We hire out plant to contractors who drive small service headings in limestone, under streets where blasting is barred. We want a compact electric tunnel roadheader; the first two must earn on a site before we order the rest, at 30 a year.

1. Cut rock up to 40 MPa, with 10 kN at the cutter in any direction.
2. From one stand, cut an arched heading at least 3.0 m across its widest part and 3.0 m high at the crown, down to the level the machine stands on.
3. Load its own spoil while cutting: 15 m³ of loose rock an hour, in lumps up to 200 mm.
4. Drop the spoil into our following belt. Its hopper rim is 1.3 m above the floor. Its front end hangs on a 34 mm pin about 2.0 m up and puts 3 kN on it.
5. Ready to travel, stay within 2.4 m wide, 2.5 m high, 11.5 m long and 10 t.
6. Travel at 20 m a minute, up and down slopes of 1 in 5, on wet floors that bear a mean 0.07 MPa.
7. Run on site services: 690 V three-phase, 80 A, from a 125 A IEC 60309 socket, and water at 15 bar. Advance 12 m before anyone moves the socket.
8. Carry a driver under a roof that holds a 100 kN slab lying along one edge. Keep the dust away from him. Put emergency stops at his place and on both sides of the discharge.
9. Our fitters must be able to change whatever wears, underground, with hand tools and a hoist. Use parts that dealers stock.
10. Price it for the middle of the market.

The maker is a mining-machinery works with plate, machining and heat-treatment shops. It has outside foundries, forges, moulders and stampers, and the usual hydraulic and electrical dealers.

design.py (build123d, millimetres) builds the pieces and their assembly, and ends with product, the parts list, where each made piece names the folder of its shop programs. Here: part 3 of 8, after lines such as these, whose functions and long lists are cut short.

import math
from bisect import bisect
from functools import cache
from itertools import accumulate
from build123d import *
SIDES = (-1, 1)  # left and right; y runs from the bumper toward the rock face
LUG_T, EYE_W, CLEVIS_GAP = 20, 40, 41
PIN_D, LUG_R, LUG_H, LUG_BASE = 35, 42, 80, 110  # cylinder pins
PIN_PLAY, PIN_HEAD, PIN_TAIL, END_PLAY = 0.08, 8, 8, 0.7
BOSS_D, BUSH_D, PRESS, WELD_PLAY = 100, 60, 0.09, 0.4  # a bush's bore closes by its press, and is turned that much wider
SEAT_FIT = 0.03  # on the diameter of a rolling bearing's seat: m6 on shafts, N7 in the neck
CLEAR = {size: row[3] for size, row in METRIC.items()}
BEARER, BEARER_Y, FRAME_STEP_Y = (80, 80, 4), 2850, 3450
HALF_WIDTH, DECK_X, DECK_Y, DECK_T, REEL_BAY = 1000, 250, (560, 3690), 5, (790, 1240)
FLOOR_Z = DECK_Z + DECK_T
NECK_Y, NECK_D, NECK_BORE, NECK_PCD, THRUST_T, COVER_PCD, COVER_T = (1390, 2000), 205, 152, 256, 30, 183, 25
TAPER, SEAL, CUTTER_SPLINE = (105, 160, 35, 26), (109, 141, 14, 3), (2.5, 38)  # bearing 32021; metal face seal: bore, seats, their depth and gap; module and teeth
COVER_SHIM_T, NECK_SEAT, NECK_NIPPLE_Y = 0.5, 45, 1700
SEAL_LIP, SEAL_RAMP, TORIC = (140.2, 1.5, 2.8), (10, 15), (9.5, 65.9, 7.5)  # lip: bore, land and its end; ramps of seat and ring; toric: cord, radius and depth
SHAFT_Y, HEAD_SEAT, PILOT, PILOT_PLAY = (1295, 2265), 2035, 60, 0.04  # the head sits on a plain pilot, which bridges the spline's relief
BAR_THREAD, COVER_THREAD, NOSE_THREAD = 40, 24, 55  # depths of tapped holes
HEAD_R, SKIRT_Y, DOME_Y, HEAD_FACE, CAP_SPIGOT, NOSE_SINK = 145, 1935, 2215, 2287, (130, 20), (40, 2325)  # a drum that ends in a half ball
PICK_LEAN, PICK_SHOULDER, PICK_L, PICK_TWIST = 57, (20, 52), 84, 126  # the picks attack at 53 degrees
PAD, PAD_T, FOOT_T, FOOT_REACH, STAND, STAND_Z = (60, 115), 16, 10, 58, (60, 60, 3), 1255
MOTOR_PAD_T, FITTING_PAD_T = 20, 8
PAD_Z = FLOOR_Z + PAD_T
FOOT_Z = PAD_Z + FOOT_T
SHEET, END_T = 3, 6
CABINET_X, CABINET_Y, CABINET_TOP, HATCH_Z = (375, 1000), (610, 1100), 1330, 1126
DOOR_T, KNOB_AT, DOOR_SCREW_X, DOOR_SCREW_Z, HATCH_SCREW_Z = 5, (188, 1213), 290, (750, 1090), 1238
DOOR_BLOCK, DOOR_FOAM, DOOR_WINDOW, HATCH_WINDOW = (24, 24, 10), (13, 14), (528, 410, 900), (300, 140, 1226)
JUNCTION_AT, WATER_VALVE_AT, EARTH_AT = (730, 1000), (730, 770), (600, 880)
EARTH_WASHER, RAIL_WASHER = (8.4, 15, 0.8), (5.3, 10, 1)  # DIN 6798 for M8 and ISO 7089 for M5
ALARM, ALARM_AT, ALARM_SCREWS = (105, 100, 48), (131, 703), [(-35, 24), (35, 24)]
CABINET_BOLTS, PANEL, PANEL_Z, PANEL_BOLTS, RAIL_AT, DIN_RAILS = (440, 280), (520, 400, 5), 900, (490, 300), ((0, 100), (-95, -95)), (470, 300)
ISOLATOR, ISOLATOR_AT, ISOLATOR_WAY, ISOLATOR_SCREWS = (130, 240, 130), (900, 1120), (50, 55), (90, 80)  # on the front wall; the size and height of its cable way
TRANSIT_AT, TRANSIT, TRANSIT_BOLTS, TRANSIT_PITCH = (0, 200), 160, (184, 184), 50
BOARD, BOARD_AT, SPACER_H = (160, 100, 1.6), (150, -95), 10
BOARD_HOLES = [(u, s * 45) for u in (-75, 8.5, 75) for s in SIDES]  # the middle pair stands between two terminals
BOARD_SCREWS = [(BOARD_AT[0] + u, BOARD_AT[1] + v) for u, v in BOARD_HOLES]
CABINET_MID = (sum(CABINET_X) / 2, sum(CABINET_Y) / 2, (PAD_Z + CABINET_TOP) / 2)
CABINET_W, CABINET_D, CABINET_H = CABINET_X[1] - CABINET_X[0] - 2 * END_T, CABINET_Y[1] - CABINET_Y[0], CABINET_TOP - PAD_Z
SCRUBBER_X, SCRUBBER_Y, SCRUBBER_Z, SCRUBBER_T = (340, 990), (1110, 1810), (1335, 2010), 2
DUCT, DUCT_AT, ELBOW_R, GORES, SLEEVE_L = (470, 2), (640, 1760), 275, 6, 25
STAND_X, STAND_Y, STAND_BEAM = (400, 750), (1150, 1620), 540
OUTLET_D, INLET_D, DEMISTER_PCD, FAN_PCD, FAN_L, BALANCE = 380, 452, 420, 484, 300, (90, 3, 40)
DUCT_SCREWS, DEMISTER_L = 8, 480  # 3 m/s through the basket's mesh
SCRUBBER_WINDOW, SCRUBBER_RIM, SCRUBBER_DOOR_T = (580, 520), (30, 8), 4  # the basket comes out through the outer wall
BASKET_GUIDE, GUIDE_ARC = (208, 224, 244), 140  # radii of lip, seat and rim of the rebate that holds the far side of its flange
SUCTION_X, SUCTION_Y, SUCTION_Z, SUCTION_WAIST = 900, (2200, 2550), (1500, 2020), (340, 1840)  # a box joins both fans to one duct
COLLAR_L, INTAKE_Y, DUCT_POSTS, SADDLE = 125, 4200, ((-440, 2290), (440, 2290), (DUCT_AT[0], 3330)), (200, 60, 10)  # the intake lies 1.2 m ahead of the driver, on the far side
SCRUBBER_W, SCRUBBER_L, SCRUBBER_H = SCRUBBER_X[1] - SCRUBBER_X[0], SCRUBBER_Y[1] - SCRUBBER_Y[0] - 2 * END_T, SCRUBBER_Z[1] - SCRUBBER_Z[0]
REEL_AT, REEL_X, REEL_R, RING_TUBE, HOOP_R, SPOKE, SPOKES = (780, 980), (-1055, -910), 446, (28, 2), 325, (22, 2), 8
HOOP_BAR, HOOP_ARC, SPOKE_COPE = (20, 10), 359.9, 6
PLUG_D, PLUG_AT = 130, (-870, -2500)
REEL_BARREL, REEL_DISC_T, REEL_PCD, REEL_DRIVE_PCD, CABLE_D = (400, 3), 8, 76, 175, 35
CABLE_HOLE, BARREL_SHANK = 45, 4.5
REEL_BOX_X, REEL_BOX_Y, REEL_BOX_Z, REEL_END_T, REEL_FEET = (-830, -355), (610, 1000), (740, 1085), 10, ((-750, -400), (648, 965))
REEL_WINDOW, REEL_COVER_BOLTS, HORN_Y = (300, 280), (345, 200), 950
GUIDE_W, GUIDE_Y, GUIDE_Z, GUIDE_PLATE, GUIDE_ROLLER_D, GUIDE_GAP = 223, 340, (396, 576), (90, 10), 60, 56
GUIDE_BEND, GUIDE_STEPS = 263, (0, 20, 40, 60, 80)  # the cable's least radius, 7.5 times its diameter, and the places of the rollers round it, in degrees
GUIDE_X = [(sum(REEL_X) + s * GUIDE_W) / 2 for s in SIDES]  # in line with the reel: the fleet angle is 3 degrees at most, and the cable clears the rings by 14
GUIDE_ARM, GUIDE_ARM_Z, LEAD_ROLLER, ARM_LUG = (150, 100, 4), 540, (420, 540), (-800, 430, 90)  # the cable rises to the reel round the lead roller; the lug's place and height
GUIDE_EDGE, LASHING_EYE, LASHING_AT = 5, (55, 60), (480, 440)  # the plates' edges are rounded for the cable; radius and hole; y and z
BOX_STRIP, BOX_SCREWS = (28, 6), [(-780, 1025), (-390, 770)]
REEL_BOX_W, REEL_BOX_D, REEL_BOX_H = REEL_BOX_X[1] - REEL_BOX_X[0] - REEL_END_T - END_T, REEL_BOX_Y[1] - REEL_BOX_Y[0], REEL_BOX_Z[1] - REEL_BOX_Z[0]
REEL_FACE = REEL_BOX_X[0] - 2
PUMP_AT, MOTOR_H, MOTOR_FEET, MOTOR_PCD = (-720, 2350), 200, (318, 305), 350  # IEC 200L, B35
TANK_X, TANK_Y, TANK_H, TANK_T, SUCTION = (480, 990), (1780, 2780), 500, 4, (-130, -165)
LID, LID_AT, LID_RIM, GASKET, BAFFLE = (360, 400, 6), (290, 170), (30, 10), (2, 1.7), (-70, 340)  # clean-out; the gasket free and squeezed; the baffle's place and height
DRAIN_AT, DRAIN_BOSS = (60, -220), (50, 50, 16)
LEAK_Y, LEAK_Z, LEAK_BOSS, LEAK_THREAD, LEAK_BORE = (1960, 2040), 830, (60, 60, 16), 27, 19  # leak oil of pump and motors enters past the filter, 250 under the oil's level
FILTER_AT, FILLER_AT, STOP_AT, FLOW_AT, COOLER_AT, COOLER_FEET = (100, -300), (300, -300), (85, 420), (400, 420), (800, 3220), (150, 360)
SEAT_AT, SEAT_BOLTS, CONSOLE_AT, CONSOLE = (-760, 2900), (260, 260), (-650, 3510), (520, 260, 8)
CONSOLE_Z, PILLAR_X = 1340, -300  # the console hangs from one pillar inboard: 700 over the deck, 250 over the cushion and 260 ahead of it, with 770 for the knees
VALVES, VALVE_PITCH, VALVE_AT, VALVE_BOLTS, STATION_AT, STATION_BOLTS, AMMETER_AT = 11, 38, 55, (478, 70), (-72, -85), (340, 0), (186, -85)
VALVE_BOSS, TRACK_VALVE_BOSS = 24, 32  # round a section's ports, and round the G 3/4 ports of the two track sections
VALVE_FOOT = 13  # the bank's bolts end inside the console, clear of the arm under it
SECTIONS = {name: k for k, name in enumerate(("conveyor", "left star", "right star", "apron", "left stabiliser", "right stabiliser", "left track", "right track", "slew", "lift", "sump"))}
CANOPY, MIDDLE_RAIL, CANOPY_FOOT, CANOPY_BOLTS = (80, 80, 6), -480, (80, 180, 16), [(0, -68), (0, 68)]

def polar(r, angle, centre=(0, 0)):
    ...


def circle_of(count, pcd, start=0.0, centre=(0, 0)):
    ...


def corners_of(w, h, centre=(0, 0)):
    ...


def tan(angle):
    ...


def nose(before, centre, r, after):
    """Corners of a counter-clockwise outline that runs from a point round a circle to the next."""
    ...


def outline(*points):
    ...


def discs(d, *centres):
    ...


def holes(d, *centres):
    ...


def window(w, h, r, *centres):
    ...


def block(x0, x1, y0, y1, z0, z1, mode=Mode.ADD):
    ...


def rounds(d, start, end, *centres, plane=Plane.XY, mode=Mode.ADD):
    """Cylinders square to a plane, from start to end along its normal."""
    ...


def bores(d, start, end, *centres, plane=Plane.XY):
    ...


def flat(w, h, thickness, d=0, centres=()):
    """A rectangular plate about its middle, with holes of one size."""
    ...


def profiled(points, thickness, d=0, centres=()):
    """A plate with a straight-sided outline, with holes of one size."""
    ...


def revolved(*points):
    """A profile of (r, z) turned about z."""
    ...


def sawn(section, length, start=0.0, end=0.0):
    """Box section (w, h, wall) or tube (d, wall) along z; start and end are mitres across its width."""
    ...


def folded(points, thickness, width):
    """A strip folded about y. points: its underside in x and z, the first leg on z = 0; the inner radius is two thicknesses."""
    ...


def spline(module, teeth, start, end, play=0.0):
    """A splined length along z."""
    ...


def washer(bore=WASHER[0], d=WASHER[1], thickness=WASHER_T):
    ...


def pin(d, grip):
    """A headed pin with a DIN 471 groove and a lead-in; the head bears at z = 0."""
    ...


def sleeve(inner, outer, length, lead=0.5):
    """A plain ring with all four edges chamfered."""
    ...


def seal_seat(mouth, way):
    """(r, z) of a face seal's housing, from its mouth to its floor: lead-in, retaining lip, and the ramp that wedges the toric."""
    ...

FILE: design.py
def make_seal_cover():
    """Its collar holds the standing half of the face seal."""
    (bore, seat, deep, gap), r, spigot, tip = SEAL, NECK_D / 2, TAPER[1] / 2 - 0.06, -10 - COVER_SHIM_T
    face = HEAD_SEAT - gap - NECK_Y[1] - COVER_SHIM_T
    with BuildPart() as cover:
        add(revolved((69, tip), (spigot - 1, tip), (spigot, tip + 1), (spigot, 0), (r, 0), (r, COVER_T - 1), (r - 1, COVER_T), (seat / 2 + 7, COVER_T), (seat / 2 + 7, face), *seal_seat(face, -1),
                     (bore / 2, face - deep), (bore / 2, 0), (69, 0)))
        bores(CLEAR[10], 0, COVER_T, *circle_of(6, COVER_PCD))
    return cover.part


def make_cover_shim():
    """Its thickness is chosen to set the taper bearings' preload."""
    with BuildPart() as shim:
        with BuildSketch():
            Circle(NECK_D / 2)
            holes(TAPER[1] + 1, (0, 0))
            holes(CLEAR[10], *circle_of(6, COVER_PCD))
        extrude(amount=COVER_SHIM_T)
    return shim.part


def make_shaft_seal():
    """The lapped ring of one half of a metal face seal; it floats on its toric. z = 0 is the floor of its seat."""
    (bore, _, deep, gap), (cord, middle, depth) = SEAL, TORIC
    face, ramp = deep + gap / 2, lambda z: (middle - 0.39 * cord + (z - deep + depth) * tan(SEAL_RAMP[1]), z)
    return revolved((bore / 2, 1.5), ramp(1.5), ramp(deep - 2.5), (middle, deep - 1.5), (middle, face), (middle - 3, face), (bore / 2, face - 1))


def make_seal_toric():
    """Drawn free: the two ramps squeeze it by a fifth, and so press the lapped faces together."""
    cord, middle, depth = TORIC
    with BuildPart() as toric:
        with Locations((0, 0, SEAL[2] - depth)):
            Torus(middle, cord / 2)
    return toric.part


def shaft_profile():
    """(r, y) between the splines: reliefs for the hob, bearing seats, body and the head's pilot."""
    relief, seat, pilot = CUTTER_SPLINE[0] * (CUTTER_SPLINE[1] - 3) / 2, (TAPER[0] + SEAT_FIT) / 2, (TAPER[0] - PILOT_PLAY) / 2
    rear, front, shoulder = NECK_Y[0] + 10 + TAPER[2], NECK_Y[1] - 10 - TAPER[2], HEAD_SEAT + PILOT
    return [(relief, NECK_Y[0] - 15), (relief, NECK_Y[0] + 5), (seat - 1, NECK_Y[0] + 5), (seat, NECK_Y[0] + 7), (seat, rear), (60, rear), (60, front), (seat, front), (seat, NECK_Y[1] - 5), (pilot, NECK_Y[1] - 5),
            (pilot, shoulder - 2), (pilot - 1, shoulder), (relief, shoulder), (relief, shoulder + 25)]


def make_cutter_shaft():
    profile = shaft_profile()
    with BuildPart() as shaft:
        add(revolved((0, profile[0][1]), *profile, (0, profile[-1][1])))
        add(spline(*CUTTER_SPLINE, SHAFT_Y[0], profile[0][1]))
        add(spline(*CUTTER_SPLINE, profile[-1][1], SHAFT_Y[1]))
        bores(24, SHAFT_Y[1] - NOSE_THREAD, SHAFT_Y[1])
    return shaft.part


def on_dome(y):
    return math.sqrt(HEAD_R ** 2 - (y - DOME_Y) ** 2), y


def domed(*points):
    """Turned about z from corners (r, z), and closed from the last to the first by an arc of the head's dome."""
    with BuildPart() as body:
        with BuildSketch(Plane.XZ):
            with BuildLine():
                Polyline(*points)
                RadiusArc(points[0], points[-1], HEAD_R)
            make_face()
        revolve(axis=Axis.Z)
    return body.part


def head_blank():
    """The head as turned: a skirt shields the seal cover; then come the seal's seat, the pilot, the spline's bore and the cap's recess."""
    bore, skirt, pilot = CUTTER_SPLINE[0] * (CUTTER_SPLINE[1] - 2) / 2 - 0.1, NECK_D / 2 + 4, TAPER[0] / 2
    recess, floor, shoulder = CAP_SPIGOT[0] / 2, HEAD_FACE - CAP_SPIGOT[1], HEAD_SEAT + PILOT
    return domed(on_dome(HEAD_FACE), (recess + 1, HEAD_FACE), (recess, HEAD_FACE - 1), (recess, floor), (bore, floor), (bore, shoulder), (pilot, shoulder), (pilot, HEAD_SEAT + SEAL[2] + 1), (pilot + 1, HEAD_SEAT + SEAL[2]),
                 *seal_seat(HEAD_SEAT, 1)[::-1], (skirt, HEAD_SEAT), (skirt, SKIRT_Y + 2), (skirt + 2, SKIRT_Y), (HEAD_R, SKIRT_Y), (HEAD_R, DOME_Y))


def make_cutter_head():
    with BuildPart() as head:
        add(head_blank())
        add(spline(*CUTTER_SPLINE, HEAD_SEAT + PILOT, HEAD_FACE - CAP_SPIGOT[1], 0.05), mode=Mode.SUBTRACT)
    return head.part


def make_nose_cap():
    """The dome's crown, spigoted and welded into the head once its spline is broached; the nose bolt is sunk in it."""
    (sink, seat), spigot, floor = NOSE_SINK, (CAP_SPIGOT[0] - WELD_PLAY) / 2, HEAD_FACE - CAP_SPIGOT[1] + 0.5
    mouth = (sink / 2, DOME_Y + math.sqrt(HEAD_R ** 2 - (sink / 2) ** 2))
    return domed(mouth, (sink / 2, seat), (CLEAR[24] / 2, seat), (CLEAR[24] / 2, floor), (spigot - 1, floor), (spigot, floor + 1), (spigot, HEAD_FACE), on_dome(HEAD_FACE))


def make_nose_bolt():
    with BuildPart() as screw:
        rounds(36, 0, 24)
        rounds(24, -100, 0)
        with BuildSketch(Plane.XY.offset(24)):
            RegularPolygon(9.5, 6, major_radius=False)
        extrude(amount=-12, mode=Mode.SUBTRACT)
    return screw.part


PICK_PLACE = Pos(PICK_SHOULDER[0], 0, PICK_SHOULDER[1]) * Rot(0, PICK_LEAN, 0)


def make_pick_block():
    """Weld-on holder with a hollow foot; x is the way that it cuts."""
    with BuildPart() as holder:
        with BuildSketch(Plane.XZ):
            outline((-36, -6), (30, -6), polar(25, -PICK_LEAN, PICK_SHOULDER), polar(-25, -PICK_LEAN, PICK_SHOULDER), (-36, 44))
            holes(2 * HEAD_R, (0, -HEAD_R))
        extrude(amount=21, both=True)
        chamfer(holder.edges().filter_by(Plane.XZ).filter_by(lambda e: e.center().Z > 1), 2)
        with Locations(PICK_PLACE):
            bores(25, -50, 0)
    return holder.part


def make_pick():
    """Round-shank pick with a carbide tip; its shoulder is at z = 0."""
    return revolved((0, -48), (12.5, -48), (12.5, 0), (23, 0), (23, 8), (18, 11), (18, 16), (20, 18), (11, 62), (7, 66), (6, 76), (0, PICK_L))


# ---------------------------------------------------------------- pads, feet and cases

def foot(thickness, hole):
    with BuildPart() as plate:
        with BuildSketch():
            with Locations((0, (PAD[1] - PAD[0]) / 2)):
                Rectangle(*PAD)
            holes(hole, (0, FOOT_REACH))
        extrude(amount=thickness)
    return plate.part


def make_mount_pad():
    return foot(PAD_T, 12)


def make_motor_pad():
    return foot(MOTOR_PAD_T, 16)


def make_foot():
    return foot(FOOT_T, CLEAR[12])


def make_stand_post():
    return sawn(STAND, STAND_Z - FOOT_Z)


def half_case(base, wall, thickness, width, base_holes=(), wall_holes=()):
    """A sheet folded to an L, its free edge at x = 0; two make a case. Holes are (diameter, centres), on the wall across and up."""
    with BuildPart() as sheet:
        add(folded([(0, 0), (base, 0), (base, wall)], thickness, width))
        for d, centres in base_holes:
            bores(d, 0, thickness, *centres)
        for d, centres in wall_holes:
            bores(d, base - thickness, base, *centres, plane=Plane.YZ)
    return sheet.part


def case_end(w, h, thickness, *drilled, opening=None):
    """drilled: (diameter, centres); opening: (w, h, centre)."""
    with BuildPart() as plate:
        with BuildSketch():
            RectangleRounded(w, h, 6)
            for d, centres in drilled:
                holes(d, *centres)
            if opening:
                window(*opening[:2], 10, opening[2])
        extrude(amount=thickness)
    return plate.part


# ---------------------------------------------------------------- cabinet

FITTING_SCREWS = [(-62, 0), (62, 0)]


def make_cabinet_body():
    """Floor and front wall."""
    way = (CABINET_MID[0] - ISOLATOR_AT[0], ISOLATOR_AT[1] + ISOLATOR_WAY[1] - PAD_Z)
    return half_case(CABINET_D - SHEET, CABINET_H - SHEET, SHEET, CABINET_W, [(CLEAR[12], corners_of(*CABINET_BOLTS[::-1], (CABINET_D / 2 - SHEET, 0)))],
                     [(ISOLATOR_WAY[0], [way]), (CLEAR[6], corners_of(*ISOLATOR_SCREWS, way))])


ISOLATOR_HOLES = corners_of(*ISOLATOR_SCREWS, (0, ISOLATOR_WAY[1]))

def make_isolator():
    """The supply enters from below and leaves through the back; the handle, on -x, takes three padlocks, and is drawn on, as part of the case."""
    w, h, deep = ISOLATOR
    with BuildPart() as box:
        block(-w / 2, w / 2, -h / 2, h / 2, 0, deep)
        fillet(box.edges().filter_by(Axis.Z), 6)
        rounds(55, h / 2, h / 2 + 35, (0, deep / 2), plane=Plane.XZ)
        rounds(76, -w / 2 - 8, -w / 2, (0, deep / 2), plane=Plane.YZ)
        block(-w / 2 - 32, -w / 2 - 8, -30, 60, deep / 2 - 9, deep / 2 + 9)
        bores(8, 0, deep, *[(-w / 2 - 20, v) for v in (16, 32, 48)])
        bores(6, 0, 12, *ISOLATOR_HOLES)
    return box.part


def make_cabinet_roof():
    return flat(CABINET_W, CABINET_D, SHEET)


def make_cabinet_left():
    ears = [(y - CABINET_MID[1] + u, z - CABINET_MID[2]) for y, z in (JUNCTION_AT, WATER_VALVE_AT) for u, _ in FITTING_SCREWS]
    return case_end(CABINET_D, CABINET_H, END_T, (6, corners_of(*TRANSIT_BOLTS, TRANSIT_AT) + ears), opening=(TRANSIT, TRANSIT, TRANSIT_AT))


def make_cabinet_right():
    return case_end(CABINET_D, CABINET_H, END_T)


def make_door_rim():
    """Behind door and hatch, with z as in the machine; the switch panel passes its larger window."""
    with BuildPart() as rim:
        with BuildSketch():
            with Locations((0, CABINET_MID[2])):
                Rectangle(CABINET_W, CABINET_H - 2 * SHEET)
            for w, h, z in (DOOR_WINDOW, HATCH_WINDOW):
                window(w, h, 10, (0, z))
        extrude(amount=SHEET)
    return rim.part


def make_door_block():
    """The door bears on these, outside its seal, with the foam squeezed from 14 to 10."""
    return flat(*DOOR_BLOCK, 6, [(0, 0)])


def make_stud_block():
    return flat(*DOOR_BLOCK, 8, [(0, 0)])


def foam_seal(w, h, z):
    wide, high = DOOR_FOAM
    with BuildPart() as seal:
        with BuildSketch():
            with Locations((0, z)):
                RectangleRounded(w + 2 * wide, h + 2 * wide, 10 + wide)
            window(w, h, 10, (0, z))
        extrude(amount=high)
    return seal.part


def make_door_seal():
    return foam_seal(*DOOR_WINDOW)


def make_hatch_seal():
    return foam_seal(*HATCH_WINDOW)


def door_plate(low, high, *drilled):
    """Seen from behind, with z as in the machine."""
    with BuildPart() as plate:
        with BuildSketch():
            with Locations((0, (low + high) / 2)):
                Rectangle(CABINET_W - 2, high - low)
            for d, centres in drilled:
                holes(d, *centres)
        extrude(amount=DOOR_T)
    return plate.part


DOOR_SCREWS = [(s * DOOR_SCREW_X, z) for z in DOOR_SCREW_Z for s in SIDES]
HATCH_SCREW, KNOBS = (DOOR_SCREW_X, HATCH_SCREW_Z), [(s * KNOB_AT[0], KNOB_AT[1]) for s in SIDES]
ALARM_HOLES = [(ALARM_AT[0] + u, ALARM_AT[1] + v) for u, v in ALARM_SCREWS]


def make_cabinet_door():
    return door_plate(PAD_Z + SHEET + 1, HATCH_Z - 1, (CLEAR[6], DOOR_SCREWS + ALARM_HOLES), (12, [(ALARM_AT[0], ALARM_HOLES[0][1])]))


def make_cabinet_hatch():
    return door_plate(HATCH_Z + 1, CABINET_TOP - SHEET - 1, (CLEAR[6], [HATCH_SCREW]), (CLEAR[8], KNOBS))


def make_earth_lug():
    with BuildPart() as terminal:
        with BuildSketch():
            SlotCenterPoint((8, 0), (0, 0), 18)
            holes(8.4, (0, 0))
        extrude(amount=3)
        rounds(12, 18, 44, (0, 6), plane=Plane.YZ)
    return terminal.part


def make_earth_washer():
    """Drawn without its teeth"""
    return washer(*EARTH_WASHER)


def make_rail_washer():
    return washer(*RAIL_WASHER)


def make_junction_box():
    with BuildPart() as box:
        block(-45, 45, -40, 40, 0, 55)
        fillet(box.edges().filter_by(Axis.Z), 8)
        add(eared())
        for s in SIDES:
            rounds(20, s * 40, s * 60, (-22, 30), (22, 30), plane=Plane.XZ)
    return box.part


def make_water_valve():
    """Claw coupling on +x, strainer and ball valve, outlet on -y; the lever is drawn open, as part of the body."""
    with BuildPart() as valve:
        add(eared())
        block(-25, 25, -22, 22, 0, 62)
        rounds(34, 25, 85, (0, 42), plane=Plane.YZ)
        rounds(52, 85, 110, (0, 42), plane=Plane.YZ)
        bores(20, 30, 110, (0, 42), plane=Plane.YZ)
        rounds(32, 22, 45, (0, 42), plane=Plane.XZ)
        rounds(14, -40, -22, (0, 42), plane=Plane.XZ)
        block(-10, 100, 38, 42, 33, 51)
    return valve.part


def make_hatch_knob():
    with BuildPart() as knob:
        add(revolved((0, -14), (4, -14), (4, 0), (27.5, 0), (27.5, 10), (25, 13), (21, 13), (20, 5), (0, 5)))
        block(-4, 4, -21, 21, 5, 18)
    return knob.part


def make_reversing_alarm():
    w, h, d = ALARM
    with BuildPart() as box:
        block(-w / 2, w / 2, -h / 2, h / 2, 0, d - 6)
        fillet(box.edges().filter_by(Axis.Z), 5)
        block(-w / 2 + 3, w / 2 - 3, -h / 2 + 3, 12, d - 6, d)
        block(-w / 2 + 3, w / 2 - 3, 18, h / 2 - 3, d - 6, d)
        rounds(18, w / 2, w / 2 + 16, (22, 20), plane=Plane.YZ)
        bores(6, 0, 12, *ALARM_SCREWS)
    return box.part


TRANSIT_HOLES = {"reel": (-1, -1, 14), "cable end": (0, -1, 8), "fans": (1, -1, 14), "lamps": (-1, 0, 12), "pump": (0, 0, 30), "fan 2": (1, 0, 14), "station": (-1, 1, 16), "cutter": (0, 1, 30), "switches": (1, 1, 12)}


def make_cable_transit():
    with BuildPart() as frame:
        add(case_end(TRANSIT + 44, TRANSIT + 44, 5, (CLEAR[6], corners_of(*TRANSIT_BOLTS))))
        block(-TRANSIT / 2, TRANSIT / 2, -TRANSIT / 2, TRANSIT / 2, 5, 14)
        for i, j, d in TRANSIT_HOLES.values():
            bores(d + 1, 0, 14, (i * TRANSIT_PITCH, j * TRANSIT_PITCH))
    return frame.part


def rail_screws(length):
    return [(s * (length / 2 - 10), 0) for s in SIDES]


def make_switch_panel():
    return case_end(*PANEL, (CLEAR[12], corners_of(*PANEL_BOLTS)), (5, [(middle + u, v) for (middle, v), length in zip(RAIL_AT, DIN_RAILS) for u, _ in rail_screws(length)]), (4, BOARD_SCREWS))


def din_rail(length):
    """EN 60715 top-hat rail 35 x 7.5, along x."""
    half = [(13.5, 0), (13.5, 6.5), (17.5, 6.5), (17.5, 7.5), (12.5, 7.5), (12.5, 1)]
    with BuildPart() as rail:
        with BuildSketch(Plane.YZ):
            outline(*half, *[(-u, v) for u, v in half[::-1]])
        extrude(amount=length / 2, both=True)
        bores(CLEAR[5], 0, 1, *rail_screws(length))
    return rail.part


def make_power_rail():
    return din_rail(DIN_RAILS[0])


def make_control_rail():
    return din_rail(DIN_RAILS[1])


def rail_device(w, h, deep, poles):
    """Switchgear that snaps onto an EN 60715 rail, with a row of terminals at top and bottom."""
    with BuildPart() as case:
        block(-w / 2, w / 2, -h / 2, h / 2, 3, 0.7 * deep)
        block(-w / 2, w / 2, -h / 4, h / 4, 0.7 * deep, deep)
        block(-w / 2, w / 2, -16.9, 16.9, 3, 7.5, Mode.SUBTRACT)
        block(-w / 2, w / 2, -17.5, 17.5, 6.5, 7.5, Mode.SUBTRACT)
        for s in SIDES:
            block(-w / 2, w / 2, s * 19, s * 21, 3, 22, Mode.SUBTRACT)
            block(-w / 2, w / 2, s * 16.5, s * 17.5, 7.5, 22, Mode.SUBTRACT)
        bores(min(0.5 * w / poles, 10), 0.7 * deep - 8, deep, *[((k + 0.5) * w / poles - w / 2, s * 3 * h / 8) for k in range(poles) for s in SIDES])
    return case.part


SWITCHGEAR = {"Main breaker": (105, 160, 110, 3), "Main contactor": (55, 150, 125, 3), "Load relay": (45, 110, 115, 3), "Motor starter": (45, 130, 95, 3),
              "Power supply": (63, 125, 120, 4), "Safety relay": (22.5, 99, 114, 3), "Start timer": (22.5, 90, 100, 3), "Thermistor relay": (22.5, 90, 100, 3),
              "Terminal row": (104, 60, 55, 20), "End clamp": (9.5, 50, 46, 1)}


def make_main_breaker():
    return rail_device(*SWITCHGEAR["Main breaker"])


def make_end_clamp():
    return rail_device(*SWITCHGEAR["End clamp"])


def make_main_contactor():
    return rail_device(*SWITCHGEAR["Main contactor"])


def make_load_relay():
    return rail_device(*SWITCHGEAR["Load relay"])


def make_motor_starter():
    return rail_device(*SWITCHGEAR["Motor starter"])


def make_power_supply():
    return rail_device(*SWITCHGEAR["Power supply"])


def make_safety_relay():
    return rail_device(*SWITCHGEAR["Safety relay"])


def make_start_timer():
    return rail_device(*SWITCHGEAR["Start timer"])


def make_thermistor_relay():
    return rail_device(*SWITCHGEAR["Thermistor relay"])


def make_terminal_row():
    return rail_device(*SWITCHGEAR["Terminal row"])


def make_relay_board():
    return flat(*BOARD, CLEAR[4], BOARD_HOLES)


def make_board_spacer():
    return revolved((CLEAR[4] / 2, 0), (4, 0), (4, SPACER_H), (CLEAR[4] / 2, SPACER_H))


# ---------------------------------------------------------------- dust scrubbers

DUCT_ON_END = (DUCT_AT[0] - sum(SCRUBBER_X) / 2, DUCT_AT[1] - sum(SCRUBBER_Z) / 2)
GORE_MITRE = 45 / GORES
GORE_L = 2 * ELBOW_R * math.sin(math.radians(GORE_MITRE))


def duct_screws(pcd, centre=(0, 0)):
    return circle_of(DUCT_SCREWS, pcd, 180 / DUCT_SCREWS, centre)


def make_stand_beam():
    return sawn(BEARER, STAND_BEAM)


def make_scrubber_floor():
    """Floor and inner wall."""
    return half_case(SCRUBBER_W, SCRUBBER_H - SCRUBBER_T, SCRUBBER_T, SCRUBBER_L, [(20, [(SCRUBBER_W - 60, 0)])], [(BALANCE[0] - 2 * BALANCE[1], [(0, SCRUBBER_H / 2)])])


def make_scrubber_roof():
    """Roof and outer wall, with the opening for the demister."""
    with BuildPart() as sheet:
        add(half_case(SCRUBBER_W, SCRUBBER_H - SCRUBBER_T, SCRUBBER_T, SCRUBBER_L))
        with BuildSketch(Plane.YZ.offset(SCRUBBER_W)):
            with Locations((0, SCRUBBER_H / 2)):
                RectangleRounded(*SCRUBBER_WINDOW, 10)
        extrude(amount=-SCRUBBER_T, mode=Mode.SUBTRACT)
    return sheet.part


SCRUBBER_DOOR = [side + 2 * SCRUBBER_RIM[0] for side in SCRUBBER_WINDOW]
SCRUBBER_DOOR_BOLTS = [(i * (SCRUBBER_DOOR[0] - SCRUBBER_RIM[0]) / 2, j * (SCRUBBER_DOOR[1] - SCRUBBER_RIM[0]) / 2) for i in (-1, 0, 1) for j in (-1, 0, 1) if i or j]
DEMISTER_BOLTS = [polar(DEMISTER_PCD / 2, s * 180 / DUCT_SCREWS) for s in SIDES]  # both on the door's side


def make_scrubber_rim():
    return case_end(*SCRUBBER_DOOR, SCRUBBER_RIM[1], (8, SCRUBBER_DOOR_BOLTS), opening=(*SCRUBBER_WINDOW, (0, 0)))


def make_scrubber_gasket():
    return case_end(*SCRUBBER_DOOR, GASKET[0], (CLEAR[8], SCRUBBER_DOOR_BOLTS), opening=(*SCRUBBER_WINDOW, (0, 0)))


def make_scrubber_door():
    return case_end(*SCRUBBER_DOOR, SCRUBBER_DOOR_T, (CLEAR[8], SCRUBBER_DOOR_BOLTS))


def basket_arc(inner, thickness):
    """A part of a flat ring about the duct's axis, on -x."""
    with BuildPart() as arc:
        with BuildSketch(Plane.XZ.rotated((0, 0, 180 - GUIDE_ARC / 2))):
            outline((inner, 0), (BASKET_GUIDE[2], 0), (BASKET_GUIDE[2], thickness), (inner, thickness))
        revolve(axis=Axis.Z, revolution_arc=GUIDE_ARC)
    return arc.part


def make_basket_seat():
    return basket_arc(BASKET_GUIDE[1], SHEET + 1)


def make_basket_lip():
    return basket_arc(BASKET_GUIDE[0], SHEET)


def make_scrubber_back():
    return case_end(SCRUBBER_W, SCRUBBER_H, END_T, (OUTLET_D, [DUCT_ON_END]), (6, [(DUCT_ON_END[0] + u, DUCT_ON_END[1] + v) for u, v in DEMISTER_BOLTS]))


def make_scrubber_front():
    return case_end(SCRUBBER_W, SCRUBBER_H, END_T, (INLET_D, [DUCT_ON_END]), (6, duct_screws(FAN_PCD, DUCT_ON_END)))


def make_elbow_gore():
    return sawn(DUCT, GORE_L, GORE_MITRE, -GORE_MITRE)


def make_elbow_sleeve():
    return sawn(DUCT, SLEEVE_L)


def make_elbow_rim():
    with BuildPart() as rim:
        with BuildSketch():
            Circle(DUCT[0] / 2)
            holes(OUTLET_D, (0, 0))
        extrude(amount=SHEET)
    return rim.part


def make_hose_stub():
    return sawn(BALANCE[:2], BALANCE[2])


def make_balance_hose():
    """Corrugated, with a cuff at each end that is stretched over its stub; about its middle."""
    r, half = BALANCE[0] / 2, SCRUBBER_X[0]
    ribs = [(r + rise, 32 * k + along) for k in range(-9, 9) for rise, along in ((2, 4), (9, 10), (9, 22), (2, 28))]
    return revolved((r - 2.5, -half), (r + 6, -half), (r + 6, 45 - half), *ribs, (r + 6, half - 45), (r + 6, half), (r - 2.5, half))


def make_demister():
    """A flanged basket of knitted wire, drawn as a plain wall."""
    r = OUTLET_D / 2
    with BuildPart() as basket:
        add(revolved((r - 25, 0), (INLET_D / 2 - 3, 0), (INLET_D / 2 - 3, 3), (r, 3), (r, DEMISTER_L), (0, DEMISTER_L), (0, DEMISTER_L - 25), (r - 25, DEMISTER_L - 25)))
        bores(CLEAR[6], 0, 3, *DEMISTER_BOLTS)
    return basket.part


def make_fan_case():
    """Tube, motor, struts, guard and spray nozzle; z runs forward from the flange."""
    r = INLET_D / 2
    with BuildPart() as case:
        add(revolved((r, 0), (FAN_PCD / 2 + 8, 0), (FAN_PCD / 2 + 8, 5), (r + 3, 5), (r + 3, FAN_L), (r, FAN_L)))
        add(revolved((12.05, 110), (85, 110), (85, FAN_L - 20), (65, FAN_L), (0, FAN_L), (0, 250), (45, 250), (45, 140), (12.05, 140)))
        with PolarLocations(0, 4):
            block(80, r + 1, -3, 3, 190, FAN_L)
        for ring in range(85, int(r) - 5, 15):
            add(revolved((ring, FAN_L - 5), (ring + 5, FAN_L - 5), (ring + 5, FAN_L), (ring, FAN_L)))
        rounds(24, r - 2, r + 25, (0, 150), (0, 220), plane=Plane.XZ)  # nozzle and cable gland
        bores(CLEAR[6], 0, 5, *duct_screws(FAN_PCD))
    return case.part


def make_fan_wheel():
    with BuildPart() as wheel:
        add(revolved((0, 35), (60, 35), (80, 45), (80, 100), (72, 100), (72, 50), (12, 50), (12, 140.1), (44.9, 140.1), (44.9, 249.9), (0, 249.9)))
        with Locations(*[Rot(0, 0, 360 * k / 7) * Pos(0, 0, 72) * Rot(35, 0, 0) for k in range(7)]):
            block(74, INLET_D / 2 - 6, -35, 35, -1.5, 1.5)
    return wheel.part


SUCTION_L, SUCTION_H = SUCTION_Y[1] - SUCTION_Y[0] - 2 * SHEET, SUCTION_Z[1] - SUCTION_Z[0]


def suction_wall(*sides):
    """Seen from behind, with z as in the machine; its waist passes low over the conveyor."""
    half = [(SUCTION_X, SUCTION_Z[0]), (SUCTION_X, SUCTION_Z[1]), (SUCTION_WAIST[0], SUCTION_Z[1]), SUCTION_WAIST]
    return profiled([*half, *[(-x, z) for x, z in half[::-1]]], SHEET, DUCT[0] - 2 * DUCT[1], [(s * DUCT_AT[0], DUCT_AT[1]) for s in sides])


def make_suction_back():
    return suction_wall(*SIDES)


def make_suction_front():
    return suction_wall(1)


def make_suction_floor():
    half = [(SUCTION_X, 0), (SUCTION_X, SUCTION_H - SCRUBBER_T)]
    return folded([(-x, z) for x, z in half[::-1]] + half, SCRUBBER_T, SUCTION_L)


def make_suction_roof():
    x, step = SUCTION_WAIST[0] + SCRUBBER_T, SUCTION_Z[1] - SUCTION_WAIST[1]
    half = [(x, 0), (x, step), (SUCTION_X, step)]
    return folded([(-x, z) for x, z in half[::-1]] + half, SCRUBBER_T, SUCTION_L)


def make_fan_collar():
    return sawn(DUCT, COLLAR_L)


def make_collar_seal():
    """Stuck round the fan's tube, and squeezed by the collar."""
    inner, outer = INLET_D / 2 + 3.05, DUCT[0] / 2 - DUCT[1] + 0.6
    return revolved((inner, 0), (outer, 0), (outer, 14), (inner + 2, 20), (inner, 20))


def make_suction_duct():
    return sawn(DUCT, INTAKE_Y - SUCTION_Y[1])


def make_duct_post():
    return sawn(STAND, SUCTION_Z[0] - FOOT_Z)


def make_duct_saddle():
    w, h, thickness = SADDLE
    with BuildPart() as saddle:
        with BuildSketch():
            Rectangle(w, h, align=(Align.CENTER, Align.MIN))
            holes(DUCT[0], (0, DUCT_AT[1] - SUCTION_Z[0]))
        extrude(amount=thickness)
    return saddle.part


# ---------------------------------------------------------------- cable reel

SPOKE_REACH = REEL_R - REEL_BARREL[0] / 2 - 0.1
COIL_PITCH = CABLE_D - 1
COIL_R = REEL_BARREL[0] / 2 + 2 * COIL_PITCH - 4
BARREL_L = REEL_FACE - REEL_DISC_T - REEL_X[0] + 20
CABLE_WAY = BARREL_L - 20 - (REEL_X[1] - REEL_X[0]) / 2  # where the cable enters the barrel
REEL_ON_END = (REEL_AT[0] - sum(REEL_BOX_Y) / 2, REEL_AT[1] - sum(REEL_BOX_Z) / 2)
GROMMETS = {"Supply grommet": (CABLE_D, CABLE_HOLE, REEL_ON_END), "Drive grommet": (14, 24, (REEL_ON_END[0], REEL_ON_END[1] - 150)),
            "Switch grommet": (8, 16, (REEL_ON_END[0] + 60, REEL_ON_END[1] - 150))}  # cable, hole and place


def make_reel_ring():
    """Rolled tube; its ends leave a gap for the weld."""
    with BuildPart() as ring:
        with BuildSketch(Plane.XZ):
            discs(RING_TUBE[0], (REEL_R, 0))
            holes(RING_TUBE[0] - 2 * RING_TUBE[1], (REEL_R, 0))
        revolve(axis=Axis.Z, revolution_arc=HOOP_ARC)
    return ring.part


def make_reel_hoop():
    with BuildPart() as ring:
        with BuildSketch(Plane.XZ):
            with Locations((HOOP_R, 0)):
                Rectangle(*HOOP_BAR)
        revolve(axis=Axis.Z, revolution_arc=HOOP_ARC)
    return ring.part


def make_reel_spoke():
    """Notched for the ring."""
    with BuildPart() as spoke:
        add(sawn(SPOKE, SPOKE_REACH - SPOKE_COPE))
        bores(RING_TUBE[0], -SPOKE[0], SPOKE[0], (0, SPOKE_REACH), plane=Plane.YZ)
    return spoke.part


def make_reel_barrel():
    with BuildPart() as barrel:
        add(sawn(REEL_BARREL, BARREL_L))
        bores(CABLE_HOLE, 0, REEL_BARREL[0], (0, CABLE_WAY), plane=Plane.YZ)
    return barrel.part


def make_reel_disc():
    with BuildPart() as disc:
        with BuildSketch():
            Circle(REEL_BARREL[0] / 2)
            holes(45, (0, 0))
            holes(CLEAR[10], *circle_of(6, REEL_PCD))
        extrude(amount=REEL_DISC_T)
    return disc.part


def make_mains_plug():
    """IEC 60309, 125 A, 3P + E; z runs from the gland to the pins."""
    r = PLUG_D / 2
    with BuildPart() as plug:
        add(revolved((0, 0), (26, 0), (30, 4), (30, 40), (48, 70), (52, 190), (r, 195), (r, 225), (41, 225), (41, 300), (37, 300), (37, 225), (0, 225)))
        rounds(10, 225, 290, *circle_of(4, 42))
    return plug.part


def make_cable_coil():
    """The turns that are left on the reel, as rings."""
    with BuildPart() as coil:
        with BuildSketch(Plane.XZ):
            slack = (REEL_X[1] - REEL_X[0] - SPOKE[0] - CABLE_D) / 2 - COIL_PITCH
            discs(CABLE_D, *[(COIL_R + (layer - 1.5) * (COIL_PITCH - 2), turn * COIL_PITCH + slack * (-1) ** layer) for layer in range(4) for turn in (-1, 0, 1)])
            with Locations((COIL_R, 0)):
                Rectangle(3 * (COIL_PITCH - 2), 2 * COIL_PITCH)
        revolve(axis=Axis.Z)
        bores(REEL_BARREL[0], -2 * CABLE_D, 2 * CABLE_D)
    return coil.part


def make_reel_drive():
    """Hollow-shaft torque gear motor and slip rings; z runs inboard from the flange."""
    with BuildPart() as case:
        add(revolved((50.05, -REEL_END_T), (59.95, -REEL_END_T), (59.95, 0), (99, 0), (99, 10), (74, 10), (74, 220), (68, 225), (68, 390), (60, 400), (0, 400), (0, 385), (60, 385), (60, 30), (50.05, 30)))
        block(-30, 30, -125, -60, 90, 190)
        bores(CLEAR[10], 0, 10, *circle_of(6, REEL_DRIVE_PCD))
    return case.part


def make_reel_shaft():
    face = -REEL_END_T - 2
    with BuildPart() as shaft:
        add(revolved((22.5, face), (50, face), (50, 30.1), (59.9, 30.1), (59.9, 200), (32, 200), *[(r, 230 + 30 * k + along) for k in range(5) for r, along in ((32, 0), (50, 0), (50, 18), (32, 18))], (32, 384.9), (22.5, 384.9)))
        bores(10, face, face + 20, *circle_of(6, REEL_PCD))
    return shaft.part


def make_reel_box_floor():
    middle = REEL_BOX_X[0] + REEL_END_T + REEL_BOX_W / 2
    return half_case(REEL_BOX_D, REEL_BOX_H - SHEET, SHEET, REEL_BOX_W, wall_holes=[(CLEAR[8], [(x - middle, z - REEL_BOX_Z[0]) for x, z in BOX_SCREWS])])


def make_box_strip():
    return flat(REEL_BOX_W, *BOX_STRIP)


def make_reel_box_roof():
    return half_case(REEL_BOX_D, REEL_BOX_H - SHEET, SHEET, REEL_BOX_W, [(CLEAR[6], [(HORN_Y - REEL_BOX_Y[0], s * 25) for s in SIDES])])


def make_reel_plate():
    return case_end(REEL_BOX_D, REEL_BOX_H, REEL_END_T, (120, [REEL_ON_END]), (10, circle_of(6, REEL_DRIVE_PCD, 0, REEL_ON_END)))


def make_reel_box_frame():
    return case_end(REEL_BOX_D, REEL_BOX_H, END_T, (6, corners_of(*REEL_COVER_BOLTS)), opening=(*REEL_WINDOW, (0, 0)))


def make_reel_box_cover():
    return case_end(REEL_BOX_D - 16, REEL_BOX_H - 16, SHEET, (CLEAR[6], corners_of(*REEL_COVER_BOLTS)), *[(hole, [spot]) for _, hole, spot in GROMMETS.values()])


def grommet(cable, hole, _=None, shank=SHEET):
    """A push-in rubber bush, 3 % over its hole, with its collar on z = 0."""
    r = 1.03 * hole / 2
    return revolved((cable / 2, -shank), (r, -shank), (r, 0), (r + 4, 0), (r + 4, 4), (cable / 2 + 3, 14), (cable / 2, 14))


def make_supply_grommet():
    return grommet(*GROMMETS["Supply grommet"])


def make_drive_grommet():
    return grommet(*GROMMETS["Drive grommet"])


def make_switch_grommet():
    return grommet(*GROMMETS["Switch grommet"])


def make_barrel_grommet():
    return grommet(CABLE_D, CABLE_HOLE, shank=BARREL_SHANK)


def make_box_leg():
    return sawn(STAND, REEL_BOX_Z[0] - FOOT_Z)


def make_horn():
    with BuildPart() as horn:
        block(-35, 35, -15, 15, 0, 10)
        block(-12, 12, -4, 4, 10, 70)
        with Locations(Pos(0, 20, 100) * Rot(90, 0, 0)):
            add(revolved((0, 0), (40, 0), (50, 10), (50, 42), (44, 42), (20, 28), (16, 45), (0, 45)))
        bores(6, 0, 10, (-25, 0), (25, 0))
    return horn.part


GUIDE_H, GUIDE_ARM_Y = GUIDE_Z[1] - GUIDE_Z[0], GUIDE_Y - GUIDE_PLATE[0] / 2 + GUIDE_PLATE[1]
GUIDE_ARM_AT = (GUIDE_X[1] + GUIDE_ARM[0] / 2, GUIDE_ARM_Z)
GUIDE_MOUTH, GUIDE_PIN_R = GUIDE_GAP / 2 + GUIDE_BEND, GUIDE_BEND - GUIDE_ROLLER_D / 2  # from the middle to the centre of each arc of rollers, and the arc on which their pins stand
GUIDE_PINS = [(s * (GUIDE_MOUTH - x), -y) for x, y in [polar(GUIDE_PIN_R, a) for a in GUIDE_STEPS] for s in SIDES]


def make_guide_plate():
    with BuildPart() as plate:
        add(flat(GUIDE_W, *GUIDE_PLATE, PIN_D, GUIDE_PINS[:2]))
        fillet(plate.edges().filter_by(Axis.X).group_by(Axis.Z)[-1], GUIDE_EDGE)
    return plate.part


def make_guide_horn():
    """Carries an arc of rollers, about the arc's centre; one end is cut to butt on the guide plate. The other hand is the same plate turned over."""
    r, (wide, thickness) = GUIDE_BEND, GUIDE_PLATE
    with BuildPart() as horn:
        with BuildSketch(Plane.XZ):
            outline((r - GUIDE_ROLLER_D, 0), (r - 3, 0), (r, 3), (r, thickness - 3), (r - 3, thickness), (r - GUIDE_ROLLER_D, thickness))
        revolve(axis=Axis.Z, revolution_arc=90)
        block(0, 2 * r, -thickness, wide / 2, -thickness, 2 * thickness, Mode.SUBTRACT)
        bores(PIN_D, 0, thickness, *[polar(GUIDE_PIN_R, a) for a in GUIDE_STEPS[1:]])
    return horn.part


def make_guide_end():
    return flat(GUIDE_PLATE[0], GUIDE_H - 2 * GUIDE_PLATE[1], GUIDE_PLATE[1])


def make_guide_cheek():
    """About the lead roller's axis; x runs up, y back."""
    low, high = ((z - LEAD_ROLLER[1], LEAD_ROLLER[0] - GUIDE_Y - GUIDE_PLATE[0] / 2) for z in GUIDE_Z)
    with BuildPart() as plate:
        with BuildSketch():
            outline(low, *nose((low[0], low[1] - 12), (0, 0), GUIDE_ROLLER_D / 2, high))
            Circle(GUIDE_ROLLER_D / 2)
            holes(PIN_D, (0, 0))
        extrude(amount=GUIDE_PLATE[1])
    return plate.part


def make_guide_roller(bore=PIN_D):
    return sleeve(bore, GUIDE_ROLLER_D, GUIDE_H - 2 * GUIDE_PLATE[1] - END_PLAY, 1.5)


def make_guide_pin():
    return pin(PIN_D, GUIDE_H)


def make_guide_arm():
    return sawn(GUIDE_ARM, DECK_Y[0] - GUIDE_PLATE[1] - GUIDE_ARM_Y)


def make_guide_arm_end():
    return flat(*GUIDE_ARM[:2], GUIDE_PLATE[1])


def make_lashing_eye():
    (r, hole), top = LASHING_EYE, GUIDE_ARM_AT[1] - GUIDE_ARM[1] / 2 - LASHING_AT[1]
    with BuildPart() as eye:
        with BuildSketch():
            Circle(r)
            holes(hole, (0, 0))
            split(bisect_by=Plane.XZ.offset(-top))
        extrude(amount=LUG_T)
    return eye.part


def make_arm_lug():
    """Stands on the fairlead's arm; the cable's mesh grip is shackled to it."""
    top = (0, ARM_LUG[2] - 25)
    with BuildPart() as plate:
        with BuildSketch():
            outline(*nose((50, 0), top, 25, (-50, 0)))
            discs(50, top)
            holes(22, top)
        extrude(amount=GUIDE_PLATE[1])
    return plate.part


def make_guide_gusset():
    return profiled([(0, 0), (0, -70), (GUIDE_ARM[0] - 15, -8), (GUIDE_ARM[0] - 15, 0)], GUIDE_PLATE[1])


# ---------------------------------------------------------------- power pack

MOTOR_FOOT_HOLES = corners_of(*MOTOR_FEET, (0, -133 - MOTOR_FEET[1] / 2))


def make_pump_motor():
    """z runs from the flange toward the pump, y up."""
    with BuildPart() as case:
        add(revolved((27.55, 0), (200, 0), (200, -20), (150, -20), (150, -70), (165, -80), (165, -520), (190, -520), (190, -630), (160, -660), (0, -660), (0, -560), (27.55, -560), (27.55, -500), (135, -500), (135, -420),
                     (96, -420), (96, -160), (135, -160), (135, -90), (27.55, -90)))
        with Locations(*[Rot(0, 0, a) for a in (*range(-15, 61, 15), *range(120, 196, 15))]):
            block(160, 190, -3, 3, -520, -95)
        block(-95, 95, 150, 280, -330, -130)  # terminal box
        for s in SIDES:
            block(s * 110, s * 190, -MOTOR_H, 22 - MOTOR_H, -470, -100)
            block(s * 110, s * 130, 22 - MOTOR_H, -95, -470, -100)
        bores(18.5, MOTOR_H - 22, MOTOR_H, *MOTOR_FOOT_HOLES, plane=Plane.XZ)
        bores(18.5, -20, 0, *circle_of(4, MOTOR_PCD, 45))
    return case.part


def make_pump_rotor():
    """The 55 mm shaft end with its key is drawn as a spline."""
    with BuildPart() as rotor:
        rounds(55, -559.9, 20)
        rounds(190, -420, -160)
        add(spline(2, 22, 20, 100))
    return rotor.part


def make_pump():
    """With its bell housing and its pressure and flow controller."""
    with BuildPart() as case:
        add(revolved((125, 0), (200, 0), (200, 16), (140, 16), (105, 140), (105, 160), (88, 160), (88, 300), (70, 340), (0, 340), (0, 290), (70, 290), (70, 175), (19.05, 175), (19.05, 135), (95, 135)))
        block(-35, 35, 80, 135, 220, 310)
        rounds(70, -115, -80, (0, 250), plane=Plane.YZ)
        rounds(36, -110, -80, (0, 188), plane=Plane.XZ)  # case drain, at the top
        bores(CLEAR[16], 0, 16, *circle_of(4, MOTOR_PCD, 45))
    return case.part


def make_pump_shaft():
    """Coupling, shaft and cylinder barrel."""
    with BuildPart() as shaft:
        add(revolved((0, 20), (50, 20), (50, 130), (19, 130), (19, 175.1), (69.9, 175.1), (69.9, 289.9), (0, 289.9)))
        add(spline(2, 22, 20, 102, 0.05), mode=Mode.SUBTRACT)
    return shaft.part


TANK_W, TANK_L = TANK_X[1] - TANK_X[0], TANK_Y[1] - TANK_Y[0] - 2 * TANK_T
LID_OPENING = [side - 2 * LID_RIM[0] for side in LID[:2]]
LID_BOLTS = [(i * (LID[0] - LID_RIM[0]) / 2, j * (LID[1] - LID_RIM[0]) / 2) for i in (-1, 0, 1) for j in (-1, 0, 1) if i or j]


def make_tank_floor():
    return half_case(TANK_W, TANK_H - TANK_T, TANK_T, TANK_L)


def make_tank_top():
    """Top and inner wall."""
    leaks = [(y - sum(TANK_Y) / 2, FOOT_Z + TANK_H - LEAK_Z) for y in LEAK_Y]
    with BuildPart() as top:
        add(half_case(TANK_W, TANK_H - TANK_T, TANK_T, TANK_L, [(90, [FILTER_AT, FILLER_AT])], [(LEAK_THREAD + 3, leaks)]))
        with BuildSketch():
            with Locations(LID_AT):
                RectangleRounded(*LID_OPENING, 10)
        extrude(amount=TANK_T, mode=Mode.SUBTRACT)
    return top.part


def make_tank_baffle():
    """Parts the returning oil from the suction; the oil drains through its corners."""
    half = [(TANK_W / 2 - TANK_T - 50, 0), (TANK_W / 2 - TANK_T, 50), (TANK_W / 2 - TANK_T, BAFFLE[1])]
    return profiled([*half, *[(-x, z) for x, z in half[::-1]]], TANK_T)


def make_lid_rim():
    return case_end(*LID[:2], LID_RIM[1], (8, LID_BOLTS), opening=(*LID_OPENING, (0, 0)))


def make_lid_gasket():
    return case_end(*LID[:2], GASKET[0], (CLEAR[8], LID_BOLTS), opening=(*LID_OPENING, (0, 0)))


def make_tank_lid():
    return case_end(*LID, (CLEAR[8], LID_BOLTS))


def make_tank_back():
    return case_end(TANK_W, TANK_H, TANK_T)


def make_tank_front():
    return case_end(TANK_W, TANK_H, TANK_T, (90, [SUCTION]), (18, [DRAIN_AT]))


def make_fitting_pad():
    """Its tapped holes end on the tank's skin, so that none opens into the oil."""
    return case_end(150, 112, FITTING_PAD_T, (90, [(0, 0)]), (6, FITTING_SCREWS))


def make_stop_pad():
    return case_end(150, 70, FITTING_PAD_T, (6, FITTING_SCREWS))


def make_drain_boss():
    return flat(*DRAIN_BOSS, 16, [(0, 0)])


def make_drain_plug():
    """DIN 910, M16 x 1.5, with its copper ring."""
    with BuildPart() as plug:
        with BuildSketch():
            RegularPolygon(8.5, 6, major_radius=False)
        extrude(amount=10)
        rounds(21, 0, 4)
        rounds(16, -12, 0)
    return plug.part


def make_leak_boss():
    return flat(*LEAK_BOSS, LEAK_THREAD, [(0, 0)])


def make_leak_union():
    """ISO 8434-1 stud coupling 22 L, M27 x 2, with the hose's nut."""
    with BuildPart() as union:
        with BuildSketch(Plane.XY, Plane.XY.offset(18)):
            RegularPolygon(18, 6, major_radius=False)
        extrude(amount=14)
        rounds(30, 14, 18)
        rounds(LEAK_THREAD, -16, 0)
        bores(LEAK_BORE, -16, 32)
    return union.part


def eared(thickness=6):
    with BuildPart() as flange:
        with BuildSketch():
            SlotCenterToCenter(2 * FITTING_SCREWS[1][0], 24)
            holes(CLEAR[6], *FITTING_SCREWS)
        extrude(amount=thickness)
    return flange.part


def make_return_filter():
    with BuildPart() as fitting:
        add(revolved((0, -280), (44, -280), (44, 0), (52, 0), (52, 70), (40, 84), (14, 84), (14, 98), (0, 98)))
        add(eared())
        rounds(48, -75, 0, (0, 38), plane=Plane.XZ)
    return fitting.part

def make_suction_valve():
    """The strainer reaches into the tank, the outlet is on -y; the lever is drawn open, as part of the body."""
    with BuildPart() as fitting:
        add(revolved((0, -200), (44, -200), (44, 0), (52, 0), (52, 10), (38, 14), (38, 95), (10, 95), (10, 110), (0, 110)))
        add(eared())
        rounds(60, 0, 60, (0, 60), plane=Plane.XZ)
        block(-10, 10, -130, 10, 104, 110)
    return fitting.part


def make_flow_switch():
    """The water passes along x."""
    with BuildPart() as fitting:
        add(eared())
        block(-25, 25, -22, 22, 0, 85)
        rounds(32, -45, 45, (0, 35), plane=Plane.YZ)
        rounds(16, 25, 42, (0, 70), plane=Plane.YZ)
    return fitting.part


def make_tank_filler():
    with BuildPart() as fitting:
        add(revolved((0, -320), (8, -320), (8, -110), (44, -110), (44, 0), (52, 0), (52, 8), (30, 8), (30, 25), (40, 25), (40, 62), (34, 68), (0, 68)))
        add(eared())
    return fitting.part


def make_stop_box():
    with BuildPart() as box:
        block(-34, 34, -34, 34, 0, 55)
        fillet(box.edges().filter_by(Axis.Z), 8)
        add(revolved((0, 55), (14, 55), (14, 75), (20, 75), (20, 86), (12, 92), (0, 93)))
        add(eared())
    return box.part


def make_oil_cooler():
    """Shell and tube, water-cooled; it lies along y."""
    with BuildPart() as cooler:
        with Locations(Pos(0, 0, 110) * Rot(90, 0, 0)):
            half = [(0, 300), (50, 300), (85, 270), (85, 245), (70, 245)]
            add(revolved(*[(r, -z) for r, z in half], *half[::-1]))
        for s in SIDES:
            block(-95, 95, s * COOLER_FEET[1] / 2 - 20, s * COOLER_FEET[1] / 2 + 20, 0, 6)
            block(-45, 45, s * COOLER_FEET[1] / 2 - 4, s * COOLER_FEET[1] / 2 + 4, 6, 70)
            rounds(50, 150, 205, (0, s * 190))
        bores(CLEAR[12], 0, 6, *corners_of(*COOLER_FEET))
    return cooler.part


# ---------------------------------------------------------------- driver's stand and lamps

def make_seat():
    """On its suspension, facing +y."""
    with BuildPart() as seat:
        with BuildSketch(Plane.YZ) as side:
            outline((-190, 330), (220, 340), (220, 430), (-110, 410), (-150, 880), (-230, 870))
            fillet(side.vertices(), 30)
        extrude(amount=220, both=True)
        block(-150, 150, -150, 150, 0, 6)
        for k in range(6):
            block(-100 + 8 * (k % 2), 100 - 8 * (k % 2), -110 + 8 * (k % 2), 110 - 8 * (k % 2), 6 + 56 * k, 62 + 56 * k)
        bores(CLEAR[12], 0, 6, *corners_of(*SEAT_BOLTS))
    return seat.part


STATION_SCREWS = [(s * STATION_BOLTS[0] / 2, 0) for s in SIDES]


def make_console():
    screws = [(x + u, y) for (x, y), pair_of in ((STATION_AT, STATION_SCREWS), (AMMETER_AT, FITTING_SCREWS)) for u, _ in pair_of]
    return case_end(*CONSOLE, (8, corners_of(*VALVE_BOLTS, (0, VALVE_AT))), (6, screws))


PILLAR_L, CONSOLE_ARM_L = CONSOLE_Z - CANOPY[1] / 2 - FLOOR_Z - MOTOR_PAD_T - CANOPY_FOOT[2], PILLAR_X - CONSOLE_AT[0] + CONSOLE[0] / 2 - 40


def make_console_pillar():
    return sawn(CANOPY, PILLAR_L, end=45)


def make_console_arm():
    return sawn(CANOPY, CONSOLE_ARM_L, start=45)


def valve_x(k):
    return (k - (VALVES - 1) / 2) * VALVE_PITCH


TRAVEL_SWITCHES = [(valve_x(SECTIONS[f"{hand} track"]), 30) for hand in ("left", "right")]


def make_valve_bank():
    """The ports face +y; the levers are drawn in neutral, as part of the block."""
    half = VALVES * VALVE_PITCH / 2
    with BuildPart() as bank:
        block(-half - 44, half + 44, -50, 50, 0, VALVE_FOOT)
        block(-half - 16, half + 16, -45, 45, VALVE_FOOT, 100)
        for name, k in SECTIONS.items():
            block(valve_x(k) - 17, valve_x(k) + 17, -55, 55, VALVE_FOOT, 120)
            rounds(TRACK_VALVE_BOSS if "track" in name else VALVE_BOSS, -68, -55, (valve_x(k), 40), (valve_x(k), 90), plane=Plane.XZ)
            with Locations(Pos(valve_x(k), -25, 115) * Rot(15, 0, 0)):
                add(revolved((0, 0), (13, 0), (13, 25), (5, 45), (5, 150), (13, 165), (13, 190), (7, 197), (0, 197)))
        bores(CLEAR[8], 0, VALVE_FOOT, *corners_of(*VALVE_BOLTS))
        bores(10, 108, 120, *TRAVEL_SWITCHES)
    return bank.part


def make_travel_switch():
    """Screwed into the gauge port of a track's reverse line."""
    with BuildPart() as switch:
        with BuildSketch():
            RegularPolygon(11, 6, major_radius=False)
        extrude(amount=14)
        add(revolved((0, -9), (5, -9), (5, 14), (10, 14), (10, 38), (5, 48), (0, 48)))
    return switch.part


def make_ammeter():
    """A 72 mm instrument in its case, face up."""
    with BuildPart() as meter:
        block(-40, 40, -36, 36, 0, 60)
        fillet(meter.edges().filter_by(Axis.Z), 6)
        add(eared())
        block(-32, 32, -28, 28, 58, 60, Mode.SUBTRACT)
    return meter.part
